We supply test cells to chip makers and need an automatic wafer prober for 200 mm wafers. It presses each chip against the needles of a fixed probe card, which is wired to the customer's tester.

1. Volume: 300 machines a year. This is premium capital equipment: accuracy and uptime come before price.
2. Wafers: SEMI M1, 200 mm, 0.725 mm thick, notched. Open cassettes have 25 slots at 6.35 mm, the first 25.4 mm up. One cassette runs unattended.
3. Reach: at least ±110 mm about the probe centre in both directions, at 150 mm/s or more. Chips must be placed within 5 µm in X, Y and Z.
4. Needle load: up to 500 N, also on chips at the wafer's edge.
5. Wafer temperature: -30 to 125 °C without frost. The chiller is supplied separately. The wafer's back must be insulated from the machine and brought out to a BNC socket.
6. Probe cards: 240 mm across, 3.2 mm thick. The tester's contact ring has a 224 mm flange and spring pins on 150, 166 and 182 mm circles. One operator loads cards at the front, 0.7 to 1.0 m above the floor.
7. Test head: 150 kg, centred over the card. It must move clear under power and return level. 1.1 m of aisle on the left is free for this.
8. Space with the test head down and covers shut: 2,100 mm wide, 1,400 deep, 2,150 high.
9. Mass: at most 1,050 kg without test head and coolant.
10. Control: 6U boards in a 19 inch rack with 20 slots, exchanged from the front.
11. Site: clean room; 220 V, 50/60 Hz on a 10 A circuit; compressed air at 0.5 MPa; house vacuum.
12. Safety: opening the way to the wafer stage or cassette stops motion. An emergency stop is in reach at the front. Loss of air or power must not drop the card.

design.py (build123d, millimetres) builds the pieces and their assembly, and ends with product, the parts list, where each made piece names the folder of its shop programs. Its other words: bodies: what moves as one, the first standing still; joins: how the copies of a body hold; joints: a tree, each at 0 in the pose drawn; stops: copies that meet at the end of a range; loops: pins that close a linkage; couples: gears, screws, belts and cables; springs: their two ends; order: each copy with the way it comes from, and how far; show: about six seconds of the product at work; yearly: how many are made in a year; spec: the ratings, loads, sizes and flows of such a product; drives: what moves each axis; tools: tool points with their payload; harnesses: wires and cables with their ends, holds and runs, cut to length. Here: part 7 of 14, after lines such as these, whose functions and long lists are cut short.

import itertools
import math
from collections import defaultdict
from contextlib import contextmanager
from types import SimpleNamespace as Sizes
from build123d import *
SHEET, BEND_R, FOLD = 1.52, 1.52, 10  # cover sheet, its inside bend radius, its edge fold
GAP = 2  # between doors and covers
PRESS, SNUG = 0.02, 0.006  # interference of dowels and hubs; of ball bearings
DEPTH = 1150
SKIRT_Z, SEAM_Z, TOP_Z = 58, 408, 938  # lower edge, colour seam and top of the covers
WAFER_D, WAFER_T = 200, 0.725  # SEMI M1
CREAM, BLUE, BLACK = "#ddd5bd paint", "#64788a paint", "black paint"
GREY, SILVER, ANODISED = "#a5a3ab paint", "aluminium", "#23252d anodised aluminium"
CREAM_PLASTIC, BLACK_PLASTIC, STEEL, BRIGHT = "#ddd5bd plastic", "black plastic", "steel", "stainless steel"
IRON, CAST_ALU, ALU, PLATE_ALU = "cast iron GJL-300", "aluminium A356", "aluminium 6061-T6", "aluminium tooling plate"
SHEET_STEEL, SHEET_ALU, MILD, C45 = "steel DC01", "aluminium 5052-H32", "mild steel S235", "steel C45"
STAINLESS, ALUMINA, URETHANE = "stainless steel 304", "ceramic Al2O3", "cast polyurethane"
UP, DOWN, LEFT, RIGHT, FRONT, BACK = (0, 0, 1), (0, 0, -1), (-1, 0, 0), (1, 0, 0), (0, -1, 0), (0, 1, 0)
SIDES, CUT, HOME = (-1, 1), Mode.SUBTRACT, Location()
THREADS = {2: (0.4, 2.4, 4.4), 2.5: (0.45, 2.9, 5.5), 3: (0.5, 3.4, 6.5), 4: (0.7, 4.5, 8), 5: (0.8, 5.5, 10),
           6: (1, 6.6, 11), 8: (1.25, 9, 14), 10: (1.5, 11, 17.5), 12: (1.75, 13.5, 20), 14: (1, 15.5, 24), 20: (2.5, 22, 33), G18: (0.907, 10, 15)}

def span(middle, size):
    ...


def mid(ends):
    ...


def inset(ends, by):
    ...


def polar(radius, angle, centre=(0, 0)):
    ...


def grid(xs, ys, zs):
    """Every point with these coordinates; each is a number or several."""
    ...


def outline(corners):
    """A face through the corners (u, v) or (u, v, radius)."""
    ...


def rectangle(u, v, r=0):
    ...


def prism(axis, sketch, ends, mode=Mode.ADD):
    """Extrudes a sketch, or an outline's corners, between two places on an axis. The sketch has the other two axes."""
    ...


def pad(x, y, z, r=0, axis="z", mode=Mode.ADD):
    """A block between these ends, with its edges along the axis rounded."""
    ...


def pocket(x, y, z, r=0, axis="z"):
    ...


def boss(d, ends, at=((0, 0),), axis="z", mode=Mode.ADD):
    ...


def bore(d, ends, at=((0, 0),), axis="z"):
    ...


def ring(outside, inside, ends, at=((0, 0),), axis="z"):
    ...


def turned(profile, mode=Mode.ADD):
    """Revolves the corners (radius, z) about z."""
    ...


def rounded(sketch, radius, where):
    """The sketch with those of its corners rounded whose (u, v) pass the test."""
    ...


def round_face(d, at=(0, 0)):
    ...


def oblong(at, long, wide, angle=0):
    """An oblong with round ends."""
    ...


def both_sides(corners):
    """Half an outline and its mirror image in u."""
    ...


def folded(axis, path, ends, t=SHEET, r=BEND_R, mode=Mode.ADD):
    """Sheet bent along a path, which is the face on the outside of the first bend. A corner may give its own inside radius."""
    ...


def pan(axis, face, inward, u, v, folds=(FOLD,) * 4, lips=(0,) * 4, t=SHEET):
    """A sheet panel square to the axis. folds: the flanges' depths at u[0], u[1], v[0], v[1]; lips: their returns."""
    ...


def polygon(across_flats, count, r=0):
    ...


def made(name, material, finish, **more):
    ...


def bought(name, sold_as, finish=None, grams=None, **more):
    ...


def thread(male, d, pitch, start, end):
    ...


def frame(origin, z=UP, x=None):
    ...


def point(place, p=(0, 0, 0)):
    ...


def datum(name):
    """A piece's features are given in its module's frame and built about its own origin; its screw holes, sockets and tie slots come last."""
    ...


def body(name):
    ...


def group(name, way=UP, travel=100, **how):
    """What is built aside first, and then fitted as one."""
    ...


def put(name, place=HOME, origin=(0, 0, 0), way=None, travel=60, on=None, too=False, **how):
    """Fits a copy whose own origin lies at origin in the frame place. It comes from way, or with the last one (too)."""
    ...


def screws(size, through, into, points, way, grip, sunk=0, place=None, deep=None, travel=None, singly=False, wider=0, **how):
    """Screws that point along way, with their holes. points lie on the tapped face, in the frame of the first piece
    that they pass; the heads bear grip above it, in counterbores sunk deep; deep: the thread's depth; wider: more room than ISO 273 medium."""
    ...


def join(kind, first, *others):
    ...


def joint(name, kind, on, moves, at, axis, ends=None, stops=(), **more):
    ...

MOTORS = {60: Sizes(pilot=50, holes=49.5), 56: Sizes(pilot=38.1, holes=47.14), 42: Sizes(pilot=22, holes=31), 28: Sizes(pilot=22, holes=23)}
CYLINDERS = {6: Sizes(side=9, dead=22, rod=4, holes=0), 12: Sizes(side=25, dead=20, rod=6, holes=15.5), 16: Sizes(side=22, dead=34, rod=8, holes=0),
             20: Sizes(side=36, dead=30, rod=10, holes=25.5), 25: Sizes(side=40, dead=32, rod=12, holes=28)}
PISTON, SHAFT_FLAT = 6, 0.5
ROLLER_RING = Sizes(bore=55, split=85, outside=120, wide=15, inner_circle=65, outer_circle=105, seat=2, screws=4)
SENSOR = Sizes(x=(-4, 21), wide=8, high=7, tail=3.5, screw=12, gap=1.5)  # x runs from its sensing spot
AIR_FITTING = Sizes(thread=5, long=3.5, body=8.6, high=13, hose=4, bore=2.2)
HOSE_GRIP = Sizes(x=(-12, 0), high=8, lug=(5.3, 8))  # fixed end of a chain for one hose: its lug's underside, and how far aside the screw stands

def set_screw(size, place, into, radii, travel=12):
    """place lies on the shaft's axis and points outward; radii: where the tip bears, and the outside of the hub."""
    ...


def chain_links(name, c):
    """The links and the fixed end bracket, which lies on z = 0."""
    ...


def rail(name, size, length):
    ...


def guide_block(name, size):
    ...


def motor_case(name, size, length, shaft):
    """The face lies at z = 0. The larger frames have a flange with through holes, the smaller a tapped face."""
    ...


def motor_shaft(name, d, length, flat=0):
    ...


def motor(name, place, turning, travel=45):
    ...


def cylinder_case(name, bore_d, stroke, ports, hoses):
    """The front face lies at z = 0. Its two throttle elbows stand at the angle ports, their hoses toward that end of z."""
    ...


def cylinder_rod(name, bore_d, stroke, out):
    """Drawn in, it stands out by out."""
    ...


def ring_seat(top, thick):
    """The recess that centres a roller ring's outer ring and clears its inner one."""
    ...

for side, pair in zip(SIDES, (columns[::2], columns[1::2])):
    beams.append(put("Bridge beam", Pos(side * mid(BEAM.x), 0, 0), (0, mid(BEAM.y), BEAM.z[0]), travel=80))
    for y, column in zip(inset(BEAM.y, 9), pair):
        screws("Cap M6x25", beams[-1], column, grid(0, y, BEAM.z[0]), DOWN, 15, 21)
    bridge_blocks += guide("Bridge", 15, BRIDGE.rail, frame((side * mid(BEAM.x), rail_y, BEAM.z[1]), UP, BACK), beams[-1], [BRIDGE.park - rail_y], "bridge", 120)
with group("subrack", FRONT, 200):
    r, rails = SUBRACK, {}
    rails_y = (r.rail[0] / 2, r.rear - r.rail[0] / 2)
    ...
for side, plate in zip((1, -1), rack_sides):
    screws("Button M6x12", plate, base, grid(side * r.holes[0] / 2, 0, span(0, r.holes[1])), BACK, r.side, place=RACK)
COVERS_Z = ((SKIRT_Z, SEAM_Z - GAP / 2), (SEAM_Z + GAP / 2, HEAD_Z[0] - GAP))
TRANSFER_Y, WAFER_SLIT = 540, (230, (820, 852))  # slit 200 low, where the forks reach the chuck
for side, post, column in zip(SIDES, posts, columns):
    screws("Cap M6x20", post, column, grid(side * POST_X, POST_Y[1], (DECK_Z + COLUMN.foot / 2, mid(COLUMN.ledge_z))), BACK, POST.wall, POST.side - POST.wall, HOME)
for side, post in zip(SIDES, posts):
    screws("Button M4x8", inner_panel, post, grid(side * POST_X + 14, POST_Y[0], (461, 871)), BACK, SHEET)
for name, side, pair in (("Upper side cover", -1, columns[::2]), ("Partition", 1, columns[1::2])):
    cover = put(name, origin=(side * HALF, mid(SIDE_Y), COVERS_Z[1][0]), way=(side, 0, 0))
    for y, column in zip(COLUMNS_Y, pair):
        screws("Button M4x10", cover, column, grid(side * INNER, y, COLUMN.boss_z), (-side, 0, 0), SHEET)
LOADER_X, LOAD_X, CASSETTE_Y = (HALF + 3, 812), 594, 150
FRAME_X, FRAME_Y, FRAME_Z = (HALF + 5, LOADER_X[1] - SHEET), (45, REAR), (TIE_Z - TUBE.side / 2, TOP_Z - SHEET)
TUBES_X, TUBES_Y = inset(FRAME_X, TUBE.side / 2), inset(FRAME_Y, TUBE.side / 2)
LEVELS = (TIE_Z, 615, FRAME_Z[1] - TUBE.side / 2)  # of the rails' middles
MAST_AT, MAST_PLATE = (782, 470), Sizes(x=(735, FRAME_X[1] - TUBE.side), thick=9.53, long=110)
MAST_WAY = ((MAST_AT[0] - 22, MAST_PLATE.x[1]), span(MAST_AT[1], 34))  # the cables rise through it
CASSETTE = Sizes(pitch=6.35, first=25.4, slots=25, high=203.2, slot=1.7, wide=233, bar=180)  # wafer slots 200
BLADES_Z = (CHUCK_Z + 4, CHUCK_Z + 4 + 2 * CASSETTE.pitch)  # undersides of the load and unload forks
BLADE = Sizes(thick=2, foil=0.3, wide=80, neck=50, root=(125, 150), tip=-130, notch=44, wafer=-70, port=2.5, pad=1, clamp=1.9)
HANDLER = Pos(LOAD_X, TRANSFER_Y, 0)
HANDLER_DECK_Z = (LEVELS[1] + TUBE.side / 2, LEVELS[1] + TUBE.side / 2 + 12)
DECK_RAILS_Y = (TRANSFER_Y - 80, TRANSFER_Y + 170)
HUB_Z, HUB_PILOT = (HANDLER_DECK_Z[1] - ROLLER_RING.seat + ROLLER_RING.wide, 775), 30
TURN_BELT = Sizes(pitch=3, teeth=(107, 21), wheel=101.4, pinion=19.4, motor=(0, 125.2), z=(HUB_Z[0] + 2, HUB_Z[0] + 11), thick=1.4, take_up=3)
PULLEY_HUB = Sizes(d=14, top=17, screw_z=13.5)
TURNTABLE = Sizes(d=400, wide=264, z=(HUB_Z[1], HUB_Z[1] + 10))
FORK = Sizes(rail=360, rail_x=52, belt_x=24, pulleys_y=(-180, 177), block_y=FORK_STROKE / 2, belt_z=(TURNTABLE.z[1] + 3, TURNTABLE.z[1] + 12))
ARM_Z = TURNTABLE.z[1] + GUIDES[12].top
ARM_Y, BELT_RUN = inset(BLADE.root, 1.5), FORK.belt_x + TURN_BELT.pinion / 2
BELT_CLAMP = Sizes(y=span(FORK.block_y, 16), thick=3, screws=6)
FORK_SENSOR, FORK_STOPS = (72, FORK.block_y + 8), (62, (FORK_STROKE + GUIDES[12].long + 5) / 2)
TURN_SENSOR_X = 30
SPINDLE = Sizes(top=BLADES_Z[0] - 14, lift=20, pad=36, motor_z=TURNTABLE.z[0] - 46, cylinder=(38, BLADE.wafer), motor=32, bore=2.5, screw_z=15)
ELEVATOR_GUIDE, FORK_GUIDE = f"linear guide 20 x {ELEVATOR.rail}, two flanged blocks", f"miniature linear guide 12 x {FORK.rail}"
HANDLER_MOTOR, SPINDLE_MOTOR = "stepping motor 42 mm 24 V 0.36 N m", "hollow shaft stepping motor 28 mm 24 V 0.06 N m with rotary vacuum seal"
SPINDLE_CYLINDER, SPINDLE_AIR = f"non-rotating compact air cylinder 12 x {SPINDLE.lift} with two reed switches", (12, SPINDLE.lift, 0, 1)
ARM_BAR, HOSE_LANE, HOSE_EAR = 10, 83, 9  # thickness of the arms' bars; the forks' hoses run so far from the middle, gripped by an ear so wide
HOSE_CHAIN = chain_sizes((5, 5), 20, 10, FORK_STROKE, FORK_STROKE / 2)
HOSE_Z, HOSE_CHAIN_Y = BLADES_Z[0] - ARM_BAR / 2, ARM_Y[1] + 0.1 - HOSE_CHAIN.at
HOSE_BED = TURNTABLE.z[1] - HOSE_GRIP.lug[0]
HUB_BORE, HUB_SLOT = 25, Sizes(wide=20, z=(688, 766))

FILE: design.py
@bought("Cassette", "open wafer cassette 200, 25 slots", "#2c2c30 plastic", 700, material="PP ESD", prop=True)
def make_cassette():
    c, r = CASSETTE, WAFER_D / 2
    with BuildPart() as p:
        prism("z", [(-c.wide / 2, 45), (-c.wide / 2, -40, 20), (-70, -95, 6), (70, -95, 6), (c.wide / 2, -40, 20), (c.wide / 2, 45)], (0, c.high))
        prism("z", rectangle(span(0, 2 * r - 14), (7 - r, 2 * r), r - 7.01), (6, c.high - 6), CUT)
        pocket(span(0, 90), (-r - 10, 0), (6, c.high - 6))
        with Locations([(0, 0, c.first + k * c.pitch) for k in range(c.slots)]):
            prism("z", rectangle(span(0, 2 * r + 2), (-r - 1, 2 * r), r + 1), span(0, c.slot), CUT)
        pad(span(0, c.bar), span(0, 6.35), (-3.5, 0))  # H-bar
    return p.part


@bought("Mapping sensor", "twin through-beam fibre head 24 V 0.5 W", BLACK_PLASTIC, 30, material="PBT-GF30")
def make_mapping_sensor():
    with BuildPart() as p, datum("Mapping sensor"):
        pad((0, 12), span(0, 20), (BLADES_Z[0] - 10 - LEVELS[2], 8), 2, "x")
        boss(5, (12, 16), [(0, z - LEVELS[2]) for z in BLADES_Z], "x")
    return p.part


def motor_slots(places, z):
    """A belt's motor slides along y in these slots, to tighten the belt."""
    m, way, (_, clear, counterbore) = MOTORS[42], TURN_BELT.take_up, THREADS[3]
    for x, y, *_ in places:
        prism("z", oblong((x, y), m.pilot + 0.2 + way, m.pilot + 0.2, 90), z, CUT)
        for wide, low in ((clear, z[0]), (counterbore, z[0] + 6)):
            prism("z", Sketch([oblong(at[:2], wide + way, wide, 90) for at in grid(span(x, m.holes), span(y, m.holes), 0)]), (low, z[1]), CUT)


@made("Handler deck", ALU, ANODISED)
def make_handler_deck():
    z = HANDLER_DECK_Z
    with BuildPart() as p, datum("Handler deck"):
        pad(span(0, 240), [y - TRANSFER_Y for y in inset(DECK_RAILS_Y, -12)], z, 4)
        ring_seat(z[1], z[1] - z[0])
        motor_slots([TURN_BELT.motor], z)
    return p.part


@bought("Handler motor", HANDLER_MOTOR, BLACK, 350)
def make_handler_motor():
    return motor_case("Handler motor", 42, 48, 5)


@bought("Handler motor shaft", HANDLER_MOTOR, STEEL, 8)
def make_handler_motor_shaft():
    return motor_shaft("Handler motor shaft", 5, 36, 20)


@bought("Drive pulley", "flanged timing pulley 3 mm pitch, 21 teeth, bore 5", SILVER, 12)
def make_drive_pulley():
    with BuildPart() as p, datum("Drive pulley"):
        for z in (-1.2, 9.2):
            boss(21, (z, z + 1))
        boss(TURN_BELT.pinion, (-1.2, 10))
        ring(PULLEY_HUB.d, 5.02, (-1.2, PULLEY_HUB.top))
    return p.part


IDLER_SOLD = "ball bearing idler 19.4 on its stud"


@bought("Idler", IDLER_SOLD, SILVER, 8)
def make_idler():
    with BuildPart() as p:
        boss(21, (-1.2, -0.2))
        ring(TURN_BELT.pinion, 8.1, (-1.2, 10))
    return p.part


@bought("Idler stud", IDLER_SOLD, STEEL, 8, threads=[thread(True, 5, 0.8, (0, 0, -3), (0, 0, -11))])
def make_idler_stud():
    with BuildPart() as p:
        turned([(0, -11), (2.5, -11), (2.5, -3), (5.5, -3), (5.5, -1.3), (4, -1.3), (4, 10.1), (5.5, 10.1), (5.5, 12), (0, 12)])
        prism("z", polygon(3, 6), (9, 12), CUT)
    return p.part

@bought("Turntable pulley", "timing pulley 3 mm pitch, 107 teeth, bore 55", SILVER, 170)
def make_turntable_pulley():
    with BuildPart() as p, datum("Turntable pulley"):
        boss(TURN_BELT.wheel, (HUB_Z[0] + 1, HUB_Z[0] + 12))
        ring(ROLLER_RING.split - 5, ROLLER_RING.bore, (HUB_Z[0], HUB_Z[0] + 12))
    return p.part


def belt(first, second, between):
    """A closed belt round two wheels, the second further along y."""
    with BuildPart() as p:
        for more, mode in ((TURN_BELT.thick, Mode.ADD), (0, CUT)):
            a, b = first / 2 + more, second / 2 + more
            lean = math.degrees(math.asin((a - b) / between))
            with BuildSketch():
                with BuildLine():
                    near = ThreePointArc(polar(a, 180 - lean), (0, -a), polar(a, lean))
                    far = ThreePointArc(polar(b, lean, (0, between)), (0, between + b), polar(b, 180 - lean, (0, between)))
                    Line(near @ 1, far @ 0)
                    Line(far @ 1, near @ 0)
                make_face()
            extrude(amount=9, dir=UP, mode=mode)
    return p.part


@bought("Turntable belt", "timing belt 3 mm pitch, 9 wide, 456 long", "black rubber", 8, material="rubber CR")
def make_turntable_belt():
    return belt(TURN_BELT.wheel, TURN_BELT.pinion, TURN_BELT.motor[1])


@bought("Fork belt", "timing belt 3 mm pitch, 9 wide, 777 long", "black rubber", 13, material="rubber CR")
def make_fork_belt():
    return belt(TURN_BELT.pinion, TURN_BELT.pinion, FORK.pulleys_y[1] - FORK.pulleys_y[0])


@made("Turntable hub", ALU, ANODISED)
def make_turntable_hub():
    low, top, foot_r, head_r = HUB_Z[0] + 12, HUB_Z[1], ROLLER_RING.bore / 2 - 0.02, HUB_PILOT / 2 - 0.02
    with BuildPart() as p, datum("Turntable hub"):  # its pilots centre pulley, roller ring and table; the cables rise in it and leave by the slot
        turned([(HUB_BORE / 2, HUB_Z[0] - 3), (foot_r, HUB_Z[0] - 3), (foot_r, low), (40, low), (40, low + 8), (26, low + 8, 1), (26, top), (head_r, top), (head_r, top + 3), (HUB_BORE / 2, top + 3)])
        prism("x", oblong((0, mid(HUB_SLOT.z)), HUB_SLOT.z[1] - HUB_SLOT.z[0], HUB_SLOT.wide, 90), span(0, 60), CUT)
    return p.part


@made("Turntable", ALU, ANODISED)
def make_turntable():
    t = TURNTABLE
    with BuildPart() as p, datum("Turntable"):
        boss(t.d + 6, t.z)
        pad(span(0, t.wide), span(0, t.d), t.z, mode=Mode.INTERSECT)
        motor_slots(grid(span(0, 2 * FORK.belt_x), FORK.pulleys_y[1], 0), t.z)
        bore(HUB_PILOT, t.z)
        bore(20, t.z, [(0, BLADE.wafer), (TURN_SENSOR_X, -t.d / 2)])  # for the spindle; the notch marks home
        with Locations(grid(span(0, 2 * HOSE_LANE), HOSE_CHAIN_Y, 0)):  # the hose chains lie in grooves; the hoses come up through slots
            pocket(span(0, 10), (-50, t.d), (HOSE_BED, t.z[1]), 4.5)
            pocket(span(0, 10), (-50, HOSE_GRIP.x[0] - 1), t.z, 4.5)
    return p.part


@bought("Fork rail", FORK_GUIDE, STEEL, 230)
def make_fork_rail():
    return rail("Fork rail", 12, FORK.rail)


@bought("Fork block", FORK_GUIDE, STEEL, 35)
def make_fork_block():
    return guide_block("Fork block", 12)


def arm_foot(side):
    """The part of a fork's arm that straddles the guide block: one rib backs the belt, the other covers the home sensor."""
    back, flag, top = BELT_RUN + TURN_BELT.thick, span(FORK_SENSOR[0], SENSOR.wide), ARM_Z + 7
    low, sensed = FORK.belt_z[0], TURNTABLE.z[1] + SENSOR.high + SENSOR.gap
    section = [(back, top), (back, low), (back + 3, low), (back + 3, ARM_Z), (flag[0], ARM_Z), (flag[0], sensed), (flag[1], sensed), (flag[1], top)]
    prism("y", [(side * x, z) for x, z in section], (ARM_Y[0], FORK.block_y + 12))


def arm_passage(side, seat):
    """Vacuum runs from the elbow in the bar's side to the O-ring at the fork's root. An ear grips the hose where it leaves its chain."""
    y, level = mid(ARM_Y), seat + side * ARM_BAR / 2
    bore(3, (ARM_Y[side > 0], y - 3 * side), [(0, level)], "y")
    bore(BLADE.port, (seat, level), [(0, y)])
    bore(6.3, (seat, seat + 1.2 * side), [(0, y)])
    bore(AIR_FITTING.hose, ARM_Y, [(side * HOSE_LANE, HOSE_Z)], "y")


@made("Load arm", ALU, ANODISED)
def make_load_arm():
    top, inner, end, ear = BLADES_Z[0], -FORK.rail_x, BLADE.neck / 2, -HOSE_LANE - HOSE_EAR / 2
    under = top - ARM_BAR
    with BuildPart() as p, datum("Load arm"):
        prism("y", [(inner - 24, ARM_Z), (inner + 8, ARM_Z), (inner + 8, ARM_Z + 7), (inner, ARM_Z + 7, 4.5), (inner, under, 4.5), (end, under), (end, top),
                    (ear, top, 2), (ear, under, 2), (inner - 24, under, 4.5)], ARM_Y)
        arm_foot(-1)
        arm_passage(-1, top)
    return p.part


@made("Unload arm", ALU, ANODISED)
def make_unload_arm():
    under, clear, end = BLADES_Z[1] + BLADE.thick, WAFER_D / 2 + 6, -BLADE.neck / 2  # it reaches round the wafer on the load fork
    (near, far), sole, ear = span(HOSE_LANE, HOSE_EAR), ARM_Z + 7, HOSE_Z + HOSE_EAR / 2
    with BuildPart() as p, datum("Unload arm"):
        prism("y", [(FORK.rail_x, ARM_Z), (clear + 9, ARM_Z, 4), (clear + 9, under + ARM_BAR, 4), (end, under + ARM_BAR), (end, under), (clear, under, 7), (clear, sole, 7),
                    (far, sole, 7), (far, ear, 2), (near, ear, 2), (near, sole, 7), (FORK.rail_x, sole)], ARM_Y)
        pocket((near, far), (ARM_Y[0], mid(ARM_Y)), (HOSE_Z - HOSE_EAR, ear))  # the hose turns outward here
        arm_foot(1)
        arm_passage(1, under)
    return p.part


@bought("Hose chain", HOSE_CHAIN.sold, BLACK_PLASTIC, 9, material="PA6-GF30")
def make_hose_chain():
    return chain_links("Hose chain", HOSE_CHAIN)


@made("Belt clamp", ALU, ANODISED)
def make_belt_clamp():
    c, (low, top) = BELT_CLAMP, FORK.belt_z
    with BuildPart() as p, datum("Belt clamp"):  # x = 0 is the belt's toothed face
        pad((-c.thick, TURN_BELT.thick), span(0, c.y[1] - c.y[0]), (low, ARM_Z + 7))
        pocket((0, TURN_BELT.thick), span(0, c.y[1] - c.y[0]), (low, top + 0.5))
        prism("x", Sketch([oblong((3 * k, low), 2 * (top - low) + 1, 2, 90) for k in range(-2, 3)]), (-1.2, 0), CUT)  # for its teeth
    return p.part


def blade_outline(less=0):
    b, half, neck = BLADE, BLADE.wide / 2 - less, BLADE.neck / 2 - less
    return both_sides([(neck, b.root[1] - less, 2), (neck, 40, 30), (half, 0, 30), (half, b.tip + less, 6), (b.notch / 2 + less, b.tip + less, 6), (b.notch / 2 + less, b.wafer + 26 + less, 18)])


@made("Fork", ALUMINA, "white ceramic")
def make_fork():
    b, x, stem = BLADE, (BLADE.wide + BLADE.notch) / 4, 2
    channel = both_sides([(stem, mid(ARM_Y) + stem, 1.9), (stem, 8, 6), (x + stem, -20, 10), (x + stem, b.wafer + 20, 1.9), (x - stem, b.wafer + 20, 1.9), (x - stem, -22, 6), (0.5, 4)])
    with BuildPart() as p, datum("Fork"):
        prism("z", blade_outline(), (b.foil, b.thick))
        prism("z", channel, (b.foil, b.foil + 0.6), CUT)
        prism("z", Sketch([oblong((side * x, b.wafer), 70, 6, 90) for side in SIDES]), (b.thick - 0.3, b.thick), CUT)  # vacuum pockets
        bore(b.port, (0, b.thick), [(0, mid(ARM_Y)), (-x, b.wafer + 25), (x, b.wafer + 25)])
    return p.part


@made("Fork foil", "titanium grade 2", "titanium")
def make_fork_foil():
    with BuildPart() as p, datum("Fork foil"):  # shuts the channel, and grows with heat as the ceramic does
        prism("z", blade_outline(0.5), (0, BLADE.foil))
        bore(BLADE.port, (0, BLADE.foil), [(0, mid(ARM_Y))])
    return p.part


def root_plate(name, thick):
    with BuildPart() as p, datum(name):
        pad(span(0, BLADE.neck - 4), span(0, 20), (0, thick), 3)
    return p.part


@made("Fork pad", "rubber NBR", "black rubber")
def make_fork_pad():
    return root_plate("Fork pad", BLADE.pad)


@made("Fork clamp", STAINLESS, BRIGHT)
def make_fork_clamp():
    return root_plate("Fork clamp", BLADE.clamp)


@bought("Spindle cylinder", SPINDLE_CYLINDER, SILVER, 55)
def make_spindle_cylinder():
    return cylinder_case("Spindle cylinder", *SPINDLE_AIR)


@bought("Spindle rod", SPINDLE_CYLINDER, STEEL, 11)
def make_spindle_rod():
    return cylinder_rod("Spindle rod", 12, SPINDLE.lift, 4)


SPINDLE_ROD_Z = TURNTABLE.z[0] - CYLINDERS[12].dead - 2 * SPINDLE.lift - 4  # the rod points down and is out


@made("Spindle carrier", ALU, ANODISED)
def make_spindle_carrier():
    s, low = SPINDLE, SPINDLE_ROD_Z
    with BuildPart() as p, datum("Spindle carrier"):
        prism("y", [(-16, s.motor_z), (16, s.motor_z), (16, low - 6), (s.cylinder[0] + 8, low - 6), (s.cylinder[0] + 8, low), (22, low), (22, s.motor_z + 5), (-16, s.motor_z + 5)], span(BLADE.wafer, 32))
        bore(MOTORS[28].pilot, (s.motor_z, s.motor_z + 5), [(0, BLADE.wafer)])
    return p.part


@bought("Spindle motor", SPINDLE_MOTOR, BLACK, 110)
def make_spindle_motor():
    case = motor_case("Spindle motor", 28, SPINDLE.motor, 5)
    with BuildPart() as p:
        add(case)
        bore(SPINDLE.bore, (-SPINDLE.motor, 0))
    return p.part


@bought("Spindle motor shaft", SPINDLE_MOTOR, STEEL, 6)
def make_spindle_motor_shaft():
    shaft = motor_shaft("Spindle motor shaft", 5, 22)
    with BuildPart() as p:
        add(shaft)
        bore(SPINDLE.bore, (-SPINDLE.motor, 22))
        pocket((2.5 - SHAFT_FLAT, 5), span(0, 5), span(SPINDLE.screw_z, 4))
    return p.part


@made("Spindle", ALU, ANODISED)
def make_spindle():
    top, r = SPINDLE.top - SPINDLE.motor_z, SPINDLE.pad / 2
    with BuildPart() as p, datum("Spindle"):
        turned([(2.5, 9), (7, 9), (7, top - 6, 2), (r, top - 4), (r, top), (r - 2, top), (r - 2.4, top - 0.4), (2.25, top - 0.4), (2.25, 23.55), (2.4, 23.5), (2.4, 23), (2.5, 23)])
    return p.part


@bought("Edge sensor", "CCD line edge sensor, fork type, 24 V 1 W", BLACK, 110)
def make_edge_sensor():
    x, z = -WAFER_D / 2, (BLADES_Z[0] - 10, BLADES_Z[1] + 14)
    with BuildPart() as p, datum("Edge sensor"):
        pad((x - 30, x + 10), span(BLADE.wafer, 22), (TURNTABLE.z[1], z[1] + 14), 2)
        pocket((x - 12, x + 10), span(BLADE.wafer, 22), z)
    return p.part


# ======================================================================== loader covers, hood, display and lamp tower
SKIN = 4  # plastic covers
BULGE = Sizes(x=span(LOAD_X, 324), z=(448, 854), out=(3, 30), corner=22)
SILL = Sizes(x=span(LOAD_X, 318), y=(-BULGE.out[1], 213), z=(BULGE.z[1] + 5, 960), rim=14)
WINDOW = Sizes(x=(766, 794), z=(770, 880))  # slot indicator
COVER_BOSSES = grid(TUBES_X, FRAME_Y[0], (450, 900))
HOOD_PIVOT, HOOD_OPENS, HOOD_X = (237, 1140), 75, span(LOAD_X, 316)
HOOD_FRONT, HOOD_TAIL = SILL.y[0] + 1, 76  # the tail's distance from the pivot
COWL = Sizes(x=inset(HOOD_X, SKIN + 1), y=(SILL.y[1] + GAP, 325), r=66, step=82, step_angle=30, cheek=8)
WELL = Sizes(x=span(LOAD_X, 256), back=272)  # the cassette sinks through it
HOOD_SWITCH = Sizes(x=(SILL.x[0] + SILL.rim + 1, WELL.x[0] - 2), y=110, long=36, top=SILL.z[1] + 16, magnet=(10, 3))
HATCHES = (span(560, 260), span(930, 260))
HATCH_X = span(LOAD_X - 15, 260)
MAST = Sizes(d=38.1, wall=3, top=1640, foot=9.53, cap=12, outlet=25, outlet_z=1040)
SWIVEL, TILT, DISPLAY_TURN = 40, 12, 8
DISPLAY = Sizes(x=(-211, 152), y=(-116, -84, -62), z=(1296, 1616), r=18, wall=3, screen=((-160, 96), (1336, 1526)), strip=(1547, 1600), tilt_y=-46, units=(16, 10))
DISPLAY_Z = mid(DISPLAY.z)
SCREEN_PORTS = Sizes(x=(-166, -34), y=-42, z=(1400, 1428))  # the screen's socket block stands out of the back
MAST_FRAME = Pos(*MAST_AT) * Rot(0, 0, DISPLAY_TURN)
DISPLAY_BOSSES = grid(inset(DISPLAY.x, 24), DISPLAY.y[2] - DISPLAY.wall, inset(DISPLAY.z, 24))
EAR_Y, EAR_T = DISPLAY.y[0] + DISPLAY.wall + 12, 1.5  # screen and status display are screwed to the bezel by their ears
UNIT_BOSSES = {name: grid(inset(DISPLAY.screen[0], -16), EAR_Y, z) for name, z in (("Touch screen", inset(DISPLAY.screen[1], 30)), ("Status display", mid(DISPLAY.strip)))}
COLLAR_D, COLLAR_Z, COLLAR_SLIT = 60, span(DISPLAY_Z, 64), 2
COLLAR_SLOT, COLLAR_CHORD = (DISPLAY_Z - 4.45, DISPLAY_Z + 2.55), (MAST.d + 0.05) / 2 * math.cos(math.radians(SWIVEL) + math.asin(5 / (MAST.d + 0.05)))
TOWER = Sizes(d=42, stem=(MAST.top + MAST.cap, 1683), foot=1705, body=1750, tiers=(1805, 1860, 1925))
TOWER_SOLD = "signal tower 42 mm, three tiers with buzzer, 24 V 4 W"
HOOD_HINGE, TILT_HINGE = "flanged torque hinge 2.5 N m", "torque hinge 4 N m with stops at 12 degrees"


def screw_bosses(tips, root_y):
    """Drafted bosses on the back of a cover"""
    return [Solid.make_cone(5.5, 6.5, tip[1] - root_y, Plane(tip, z_dir=FRONT)) for tip in tips]


def bulge(less):
    """The wedge on the loader's front; less: how far inside its outer face."""
    b, x, z = BULGE, inset(BULGE.x, less), inset(BULGE.z, less)
    face = prism("y", [(x[0], z[0], b.corner - less), (x[1], z[0], b.corner - less), (x[1], z[1]), (x[0], z[1])], (-b.out[1], FOLD), Mode.PRIVATE)
    wedge = face & prism("x", [(less - b.out[0], b.z[0] - 1), (FOLD, b.z[0] - 1), (FOLD, b.z[1]), (less - b.out[1], b.z[1])], inset(b.x, -1), Mode.PRIVATE)
    return wedge if less else wedge.solid().fillet(2.5, wedge.faces().sort_by(Axis.Y)[0].edges().sort_by(Axis.Z)[:-1])


def loader_front_body(less):
    x, z = inset(LOADER_X, less), (SEAM_Z + 3 + less, TOP_Z - less)
    solid = prism("y", [(x[0], z[0]), (x[1], z[0]), (x[1], z[1], 22 - less), (x[0], z[1])], (less, FRAME_Y[0] - 0.5), Mode.PRIVATE).solid()
    rim = [e for e in solid.faces().sort_by(Axis.Y)[0].edges() if e.center().X > x[0] + 1 and e.center().Z > z[0] + 1]
    return solid.fillet(14 - less, rim)


@made("Loader front", URETHANE, CREAM_PLASTIC)
def make_loader_front():
    with BuildPart() as p, datum("Loader front"):
        add([loader_front_body(0), bulge(0)])
        add([loader_front_body(SKIN), bulge(SKIN)], mode=CUT)
        add([cone & Pos(0, 1, 0) * loader_front_body(SKIN / 2) for cone in screw_bosses(COVER_BOSSES, SKIN)])
        pocket(inset(WINDOW.x, 3), (0, SKIN), inset(WINDOW.z, 3), 3, "y")
        pocket(WELL.x, (FRAME_Y[0] - 12, FRAME_Y[0] + 20), (TOP_Z - SKIN, TOP_Z), 8)
    return p.part


@bought("Slot indicator", "LED bar display, 25 segments behind a dark window, 24 V 1 W", BLACK_PLASTIC, 30, material="PC")
def make_slot_indicator():
    with BuildPart() as p, datum("Slot indicator"):
        pad(WINDOW.x, (-1, 0), WINDOW.z, 1.5, "y")
        pad(inset(WINDOW.x, 3.3), (0, 10), inset(WINDOW.z, 3.3), 3, "y")
    return p.part


@made("Loader lower front", SHEET_STEEL, BLUE)
def make_loader_lower_front():
    with BuildPart() as p, datum("Loader lower front"):
        pan("y", 0, 1, LOADER_X, (SKIRT_Z, SEAM_Z - 3), (FRAME_Y[0],) * 4, (24, 24, 0, 0))
    return p.part


LOADER_SIDE_Y, LOADER_UPPER_Z = FRAME_Y[0] + 0.5, (COVERS_Z[1][0], TOP_Z - FOLD - 1)


@made("Loader upper side", SHEET_STEEL, CREAM)
def make_loader_upper_side():
    with BuildPart() as p, datum("Loader upper side"):  # wraps round the rear
        folded("z", [(LOADER_X[1], LOADER_SIDE_Y), (LOADER_X[1], DEPTH), (LOADER_X[0], DEPTH)], LOADER_UPPER_Z)
    return p.part


@made("Loader lower side", SHEET_STEEL, BLUE)
def make_loader_lower_side():
    with BuildPart() as p, datum("Loader lower side"):
        folded("z", [(LOADER_X[1], LOADER_SIDE_Y), (LOADER_X[1], DEPTH), (LOADER_X[0], DEPTH)], COVERS_Z[0])
    return p.part


@made("Loader top", SHEET_STEEL, CREAM)
def make_loader_top():
    z = (FRAME_Z[1], TOP_Z)
    with BuildPart() as p, datum("Loader top"):
        pan("z", TOP_Z, -1, (LOADER_X[0] - 1, LOADER_X[1] + 1.6), (LOADER_SIDE_Y, DEPTH + 1.6), (0, FOLD, 0, FOLD))
        pocket(WELL.x, (0, WELL.back), z, 10)
        pocket(*MAST_WAY, z, 8)
        pocket((mid(HOOD_SWITCH.x) - 4, LOAD_X), span(HOOD_SWITCH.y, 8), z, 3)  # the hood switch's lead
        for y in HATCHES:
            pocket(inset(HATCH_X, 18), inset(y, 18), z, 10)
    return p.part


@made("Hatch", SHEET_STEEL, CREAM)
def make_hatch():
    with BuildPart() as p, datum("Hatch"):
        pad(span(0, HATCH_X[1] - HATCH_X[0]), span(0, HATCHES[0][1] - HATCHES[0][0]), (0, SHEET), 8)
    return p.part


@made("Hood sill", URETHANE, CREAM_PLASTIC)
def make_hood_sill():
    s = SILL
    plan = lambda less: [(s.x[0] + less, s.y[1]), (s.x[0] + less, s.y[0] + less, 12 - min(less, 8)), (s.x[1] - less, s.y[0] + less, 12 - min(less, 8)), (s.x[1] - less, s.y[1])]
    with BuildPart() as p, datum("Hood sill"):
        prism("z", plan(0), s.z)
        prism("z", plan(SKIN), (s.z[0], TOP_Z), CUT)
        prism("z", plan(s.rim), s.z, CUT)
        prism("x", [(0, s.z[0]), (s.y[1], s.z[0]), (s.y[1], TOP_Z), (0, TOP_Z, 14)], s.x, CUT)
    return p.part


@made("Hood cowl", URETHANE, "#3d3a44 plastic")
def make_hood_cowl():
    c, knee = COWL, HOOD_PIVOT[1] - 60

    def side(less, first):
        """The side view, less its wall; the crown's arc starts at the angle first."""
        foot, front, back, step = TOP_Z + less, c.y[0] - less, c.y[1] - less, c.step_angle - math.degrees(less / c.r)
        with BuildSketch() as s:
            with BuildLine():
                crown = ThreePointArc(*(polar(c.r - less, a, HOOD_PIVOT) for a in (first, mid((first, step)), step)))
                ledge = crown @ 1 + (c.step - c.r - less, 0) if less else polar(c.step, step, HOOD_PIVOT)
                ceiling = [(front, (crown @ 0).Y)] * bool(less)  # level, so that the core draws forward
                Polyline(crown @ 1, ledge, (back, knee), (back, foot), (front, foot), *ceiling, crown @ 0)
            make_face()
        return s.sketch

    with BuildPart() as p, datum("Hood cowl"):
        prism("x", side(0, 110), c.x)
        prism("x", side(SKIN, 68), inset(c.x, c.cheek), CUT)
        pocket(WELL.x, (0, WELL.back), (TOP_Z, TOP_Z + SKIN), 10)
        bore(23, c.x, [HOOD_PIVOT], "x")
    return p.part


HOOD_PATH = [(HOOD_FRONT, SILL.z[1]), (HOOD_FRONT, 1100, 396), (HOOD_FRONT + 38, 1235, 71), polar(HOOD_TAIL, COWL.step_angle + HOOD_OPENS, HOOD_PIVOT)]


@made("Hood", "acrylic", "#4a3a52 clear")
def make_hood():
    with BuildPart() as p, datum("Hood"):
        folded("x", HOOD_PATH, HOOD_X, SKIN)
    return p.part


@made("Hood side", "acrylic", "#4a3a52 clear")
def make_hood_side():
    (py, pz), x = HOOD_PIVOT, span(0, SKIN)
    rim = [(y, z, *(r + SKIN for r in radius)) for y, z, *radius in HOOD_PATH]
    with BuildPart() as p, datum("Hood side"):
        prism("x", rim + [(rim[-1][0] - 4, pz + 32), (py + 34, pz + 10, 20), (SILL.y[1], SILL.z[1])], x)
        folded("x", HOOD_PATH, inset(x, -1), SKIN, mode=CUT)
    return p.part


@bought("Hood hinge", HOOD_HINGE, "zinc steel", 55)
def make_hood_hinge():
    with BuildPart() as p, datum("Hood hinge"):  # z = 0 is the cowl's inside face
        boss(42, (-3, 0))
        boss(18, (-22, 0))
        bore(12.1, (-18, 0))
    return p.part


@bought("Hood hinge shaft", HOOD_HINGE, STEEL, 18)
def make_hood_hinge_shaft():
    with BuildPart() as p, datum("Hood hinge shaft"):
        boss(12, (-18, COWL.cheek + 1))
        boss(22, (0.1, COWL.cheek + 1))
    return p.part


@bought("Hood switch", "magnetic safety switch 24 V with lead", BLACK_PLASTIC, 18, material="PBT-GF30")
def make_hood_switch():
    s = HOOD_SWITCH
    with BuildPart() as p, datum("Hood switch"):
        pad(s.x, span(s.y, s.long), (TOP_Z, TOP_Z + 4), 2)
        pad(s.x, span(s.y, 16), (TOP_Z, s.top), 2)
    return p.part


@bought("Hood magnet", "MAGNET 10x3")
def make_hood_magnet():
    with BuildPart() as p:
        boss(HOOD_SWITCH.magnet[0], (0, HOOD_SWITCH.magnet[1]))
    return p.part


@made("Mast foot", MILD, CREAM)
def make_mast_foot():
    with BuildPart() as p, datum("Mast foot"):
        pad((-42, 24), span(0, 96), (0, MAST.foot), 8)
        bore(MAST.d - 2 * MAST.wall, (0, MAST.foot))
    return p.part


@made("Mast", MILD, CREAM)
def make_mast():
    with BuildPart() as p, datum("Mast"):
        ring(MAST.d, MAST.d - 2 * MAST.wall, (TOP_Z + MAST.foot, MAST.top))
        bore(5 - PRESS, (0, MAST.d), [(0, DISPLAY_Z)], "x")
        bore(MAST.outlet, (-MAST.d, 0), [(0, MAST.outlet_z)], "x")  # for the display's cables
    return p.part


@made("Mast cap", MILD, CREAM, threads=[thread(False, 16, 1.5, (0, 0, MAST.cap), (0, 0, 0))])
def make_mast_cap():
    with BuildPart() as p:
        turned([(8, 0), (MAST.d / 2, 0), (MAST.d / 2, 4), (13, MAST.cap), (8, MAST.cap)])
    return p.part


@made("Swivel collar", ALU, CREAM)
def make_swivel_collar():
    r, inside = COLLAR_D / 2, (MAST.d + 0.05) / 2
    section = round_face(COLLAR_D) + outline(rectangle(span(0, 40), (-r, 0))) + outline(rectangle(span(0, 26), (0, r + 15), 2))
    with BuildPart() as p, datum("Swivel collar"):
        prism("z", rounded(section, 7, lambda x, y: abs(math.hypot(x, y) - r) < 0.01 and 10 < abs(x) < 25), COLLAR_Z)
        bore(2 * inside, COLLAR_Z)
        pocket(span(0, COLLAR_SLIT), (0, r + 15), COLLAR_Z)
        pocket((COLLAR_CHORD, r), (-r, r + 15), COLLAR_SLOT)  # the stop pin runs in it
    return p.part


@bought("Tilt hinge", TILT_HINGE, "blackened steel", 160)
def make_tilt_hinge():
    back, reach = -COLLAR_D / 2 - DISPLAY.tilt_y, 12
    nose = -reach / math.cos(math.radians(TILT))
    with BuildPart() as p, datum("Tilt hinge"):  # about its axis
        prism("x", [(nose, 0, reach), (nose + 16 * math.tan(math.radians(TILT)), -16), (back, -16), (back, 16), (nose + 16 * math.tan(math.radians(TILT)), 16)], span(0, 18))
        pad(span(0, 40), (back - 4, back), span(0, 64))
        bore(8.05, span(0, 18), axis="x")
    return p.part


@bought("Tilt hinge leaf", TILT_HINGE, "blackened steel", 150)
def make_tilt_hinge_leaf():
    y = DISPLAY.y[2] - DISPLAY.tilt_y
    with BuildPart() as p, datum("Tilt hinge leaf"):
        pad(span(0, 80), (y, y + 4), span(0, 40), 3, "y")
        for side in SIDES:
            prism("x", [(y, -8), (8, -8, 7.9), (8, 8, 7.9), (y, 8)], (side * 9.05, side * 15))
        boss(8, span(0, 30), axis="x")
    return p.part


def display_shell(face, rim):
    """A tray with rounded corners, from its face to its rim."""
    d, inward = DISPLAY, math.copysign(1, rim - face)
    for less, mode in ((0, Mode.ADD), (d.wall, CUT)):
        solid = pad(inset(d.x, less), (face + inward * less, rim), inset(d.z, less), d.r - less, "y", Mode.PRIVATE).solid()
        add(solid.fillet(9 - less, solid.faces().sort_by(Axis.Y)[-(inward < 0)].edges()), mode=mode)


@made("Display bezel", URETHANE, CREAM_PLASTIC)
def make_display_bezel():
    d = DISPLAY
    with BuildPart() as p, datum("Display bezel"):
        display_shell(d.y[0], d.y[1])
        for tips in (DISPLAY_BOSSES, *UNIT_BOSSES.values()):
            add(screw_bosses(tips, d.y[0] + d.wall))
        for z in (d.screen[1], d.strip):
            pocket(d.screen[0], d.y[:2], z, 2, "y")
        bore(6, d.y[:2], [(d.x[0] + 24, 1412)], "y")  # brightness trimmer
    return p.part


@made("Display back", URETHANE, CREAM_PLASTIC)
def make_display_back():
    d = DISPLAY
    with BuildPart() as p, datum("Display back"):
        display_shell(d.y[2], d.y[1])
        pocket(inset(SCREEN_PORTS.x, -1), d.y[1:], inset(SCREEN_PORTS.z, -1), 3, "y")
    return p.part


def panel_unit(name, z, deep, ports=None):
    d = DISPLAY
    with BuildPart() as p, datum(name):
        pad(inset(d.screen[0], -8), (d.y[0] + d.wall, d.y[0] + d.wall + deep), inset(z, -6))
        pad(inset(d.screen[0], 0.3), (d.y[0] + 1.5, d.y[0] + d.wall), inset(z, 0.3), 2, "y")
        for x, y, high in UNIT_BOSSES[name]:
            inward = math.copysign(1, mid(d.screen[0]) - x)
            pad((x - 5 * inward, x + 14 * inward), (y, y + EAR_T), span(high, 12))
            pad((x + 8 * inward, x + 14 * inward), (y - 4, y), span(high, 12))
        if ports:
            pad(ports.x, (d.y[0] + d.wall + deep, ports.y), ports.z, 2, "y")
    return p.part


@bought("Touch screen", "12.1 inch LCD with touch panel, 12 V 12 W", "#2b3345 plastic", 1100)
def make_touch_screen():
    return panel_unit("Touch screen", DISPLAY.screen[1], DISPLAY.units[0], SCREEN_PORTS)


@bought("Status display", "two-line status display, 5 V 2 W", "#1f2130 plastic", 180)
def make_status_display():
    return panel_unit("Status display", DISPLAY.strip, DISPLAY.units[1])


@bought("Tower stem", TOWER_SOLD, "chrome", 60, threads=[thread(True, 16, 1.5, (0, 0, 0), (0, 0, -MAST.cap))])
def make_tower_stem():
    high = TOWER.stem[1] - TOWER.stem[0]
    with BuildPart() as p:
        turned([(5, -MAST.cap), (8, -MAST.cap), (8, 0), (11, 0), (11, high - 16), (17, high - 8), (17, high), (5, high)])
    return p.part


def tower_tier(low, high, edge=1):
    with BuildPart() as p:
        boss(TOWER.d, (0, high - low))
        fillet(p.edges().sort_by(Axis.Z)[-1], edge)
    return p.part


@bought("Tower foot", TOWER_SOLD, BLACK_PLASTIC, 30, material="ABS")
def make_tower_foot():
    return tower_tier(TOWER.stem[1], TOWER.foot)


@bought("Tower body", TOWER_SOLD, "#b9a184 plastic", 60, material="ABS")
def make_tower_body():
    return tower_tier(TOWER.foot, TOWER.body)


@bought("Green lamp", TOWER_SOLD, "#12997f plastic", 45, material="PC")
def make_green_lamp():
    return tower_tier(TOWER.body, TOWER.tiers[0])


@bought("Amber lamp", TOWER_SOLD, "#f09a28 plastic", 45, material="PC")
def make_amber_lamp():
    return tower_tier(*TOWER.tiers[:2])


@bought("Red lamp", TOWER_SOLD, "#cf2448 plastic", 50, material="PC")
def make_red_lamp():
    return tower_tier(*TOWER.tiers[1:], 6)


def weld_frame(name, tube, xs, ys, zs, levels, crosses):
    """Four posts, long rails at each level and cross rails at (y, z), MIG welded; returns the posts, long rails and cross rails by place."""
    tubes_x, tubes_y = inset(xs, tube.side / 2), inset(ys, tube.side / 2)
    uprights, longs, cross = {}, {}, {}
    for x in tubes_x:
        with group(f"{name.lower()} side {len(uprights) // 2 + 1}", RIGHT):
            uprights[x, tubes_y[0]] = put(f"{name} post", Pos(x, tubes_y[0], zs[0]))
            for z in levels:
                longs[x, z] = put(f"{name} long rail", frame((x, ys[0] + tube.side, z), BACK))
            uprights[x, tubes_y[1]] = put(f"{name} post", Pos(x, tubes_y[1], zs[0]), way=BACK)
        for z in levels:
            join("weld", longs[x, z], *(uprights[x, y] for y in tubes_y))
        for y, z in crosses if not cross else ():
            cross[y, z] = put(f"{name} cross rail", frame((xs[0] + tube.side, y, z), RIGHT))
    for (y, z), bar in cross.items():
        join("weld", bar, *(uprights.get((x, y)) or longs[x, z] for x in tubes_x))
    return uprights, longs, cross


def belt_motor(name, place, pulley_z, on, hub=UP):
    case, shaft = motor("Handler", place, name)
    screws("Cap M3x10", [], case, grid(span(0, MOTORS[42].holes), span(0, MOTORS[42].holes), 0), DOWN, 6, place=place, travel=18)
    with body(name):
        at = frame((*point(place)[:2], pulley_z), hub)
        pulley = put("Drive pulley", at, way=UP)
        set_screw("M3x4", at * frame((0, 0, PULLEY_HUB.screw_z), RIGHT), pulley, (2.5 - SHAFT_FLAT, PULLEY_HUB.d / 2))
    joint(name, "hinge", on, name, point(place), UP)
    return [case, shaft], pulley


def fit_fork(name, side, z):
    """The ceramic lies flat on its arm and is held through a rubber pad, which also shuts the far end of its port.
    Returns the arm, the fork, and the place of the arm's elbow."""
    b, away = BLADE, (0, 0, -side)
    seat = HANDLER * frame((0, mid(ARM_Y), z + b.thick * (side > 0)), away)
    arm = put(f"{name.title()} arm", HANDLER, (side * FORK.rail_x, FORK.block_y, ARM_Z))
    bought("O-ring 3x1.5", "ORING 3x1.5")
    put("O-ring 3x1.5", seat * Pos(0, 0, -0.6), travel=10)
    with group(f"{name} blade", away, 20):
        fork = put("Fork", HANDLER * Pos(0, 0, z))
        foil = join("glue", put("Fork foil", HANDLER * Pos(0, 0, z), way=DOWN), fork)
    plates = [put(plate, seat * Pos(0, 0, above), travel=10) for plate, above in (("Fork pad", b.thick), ("Fork clamp", b.thick + b.pad))]
    screws("Button M3x10", [*plates, fork, foil], arm, grid(span(0, 30), 6 * side, 0), DOWN, b.thick + b.pad + b.clamp, place=seat, deep=8)
    return arm, fork, HANDLER * frame((0, ARM_Y[side > 0], point(seat, (0, 0, -ARM_BAR / 2))[2]), (0, side, 0), (side, 0, 0))
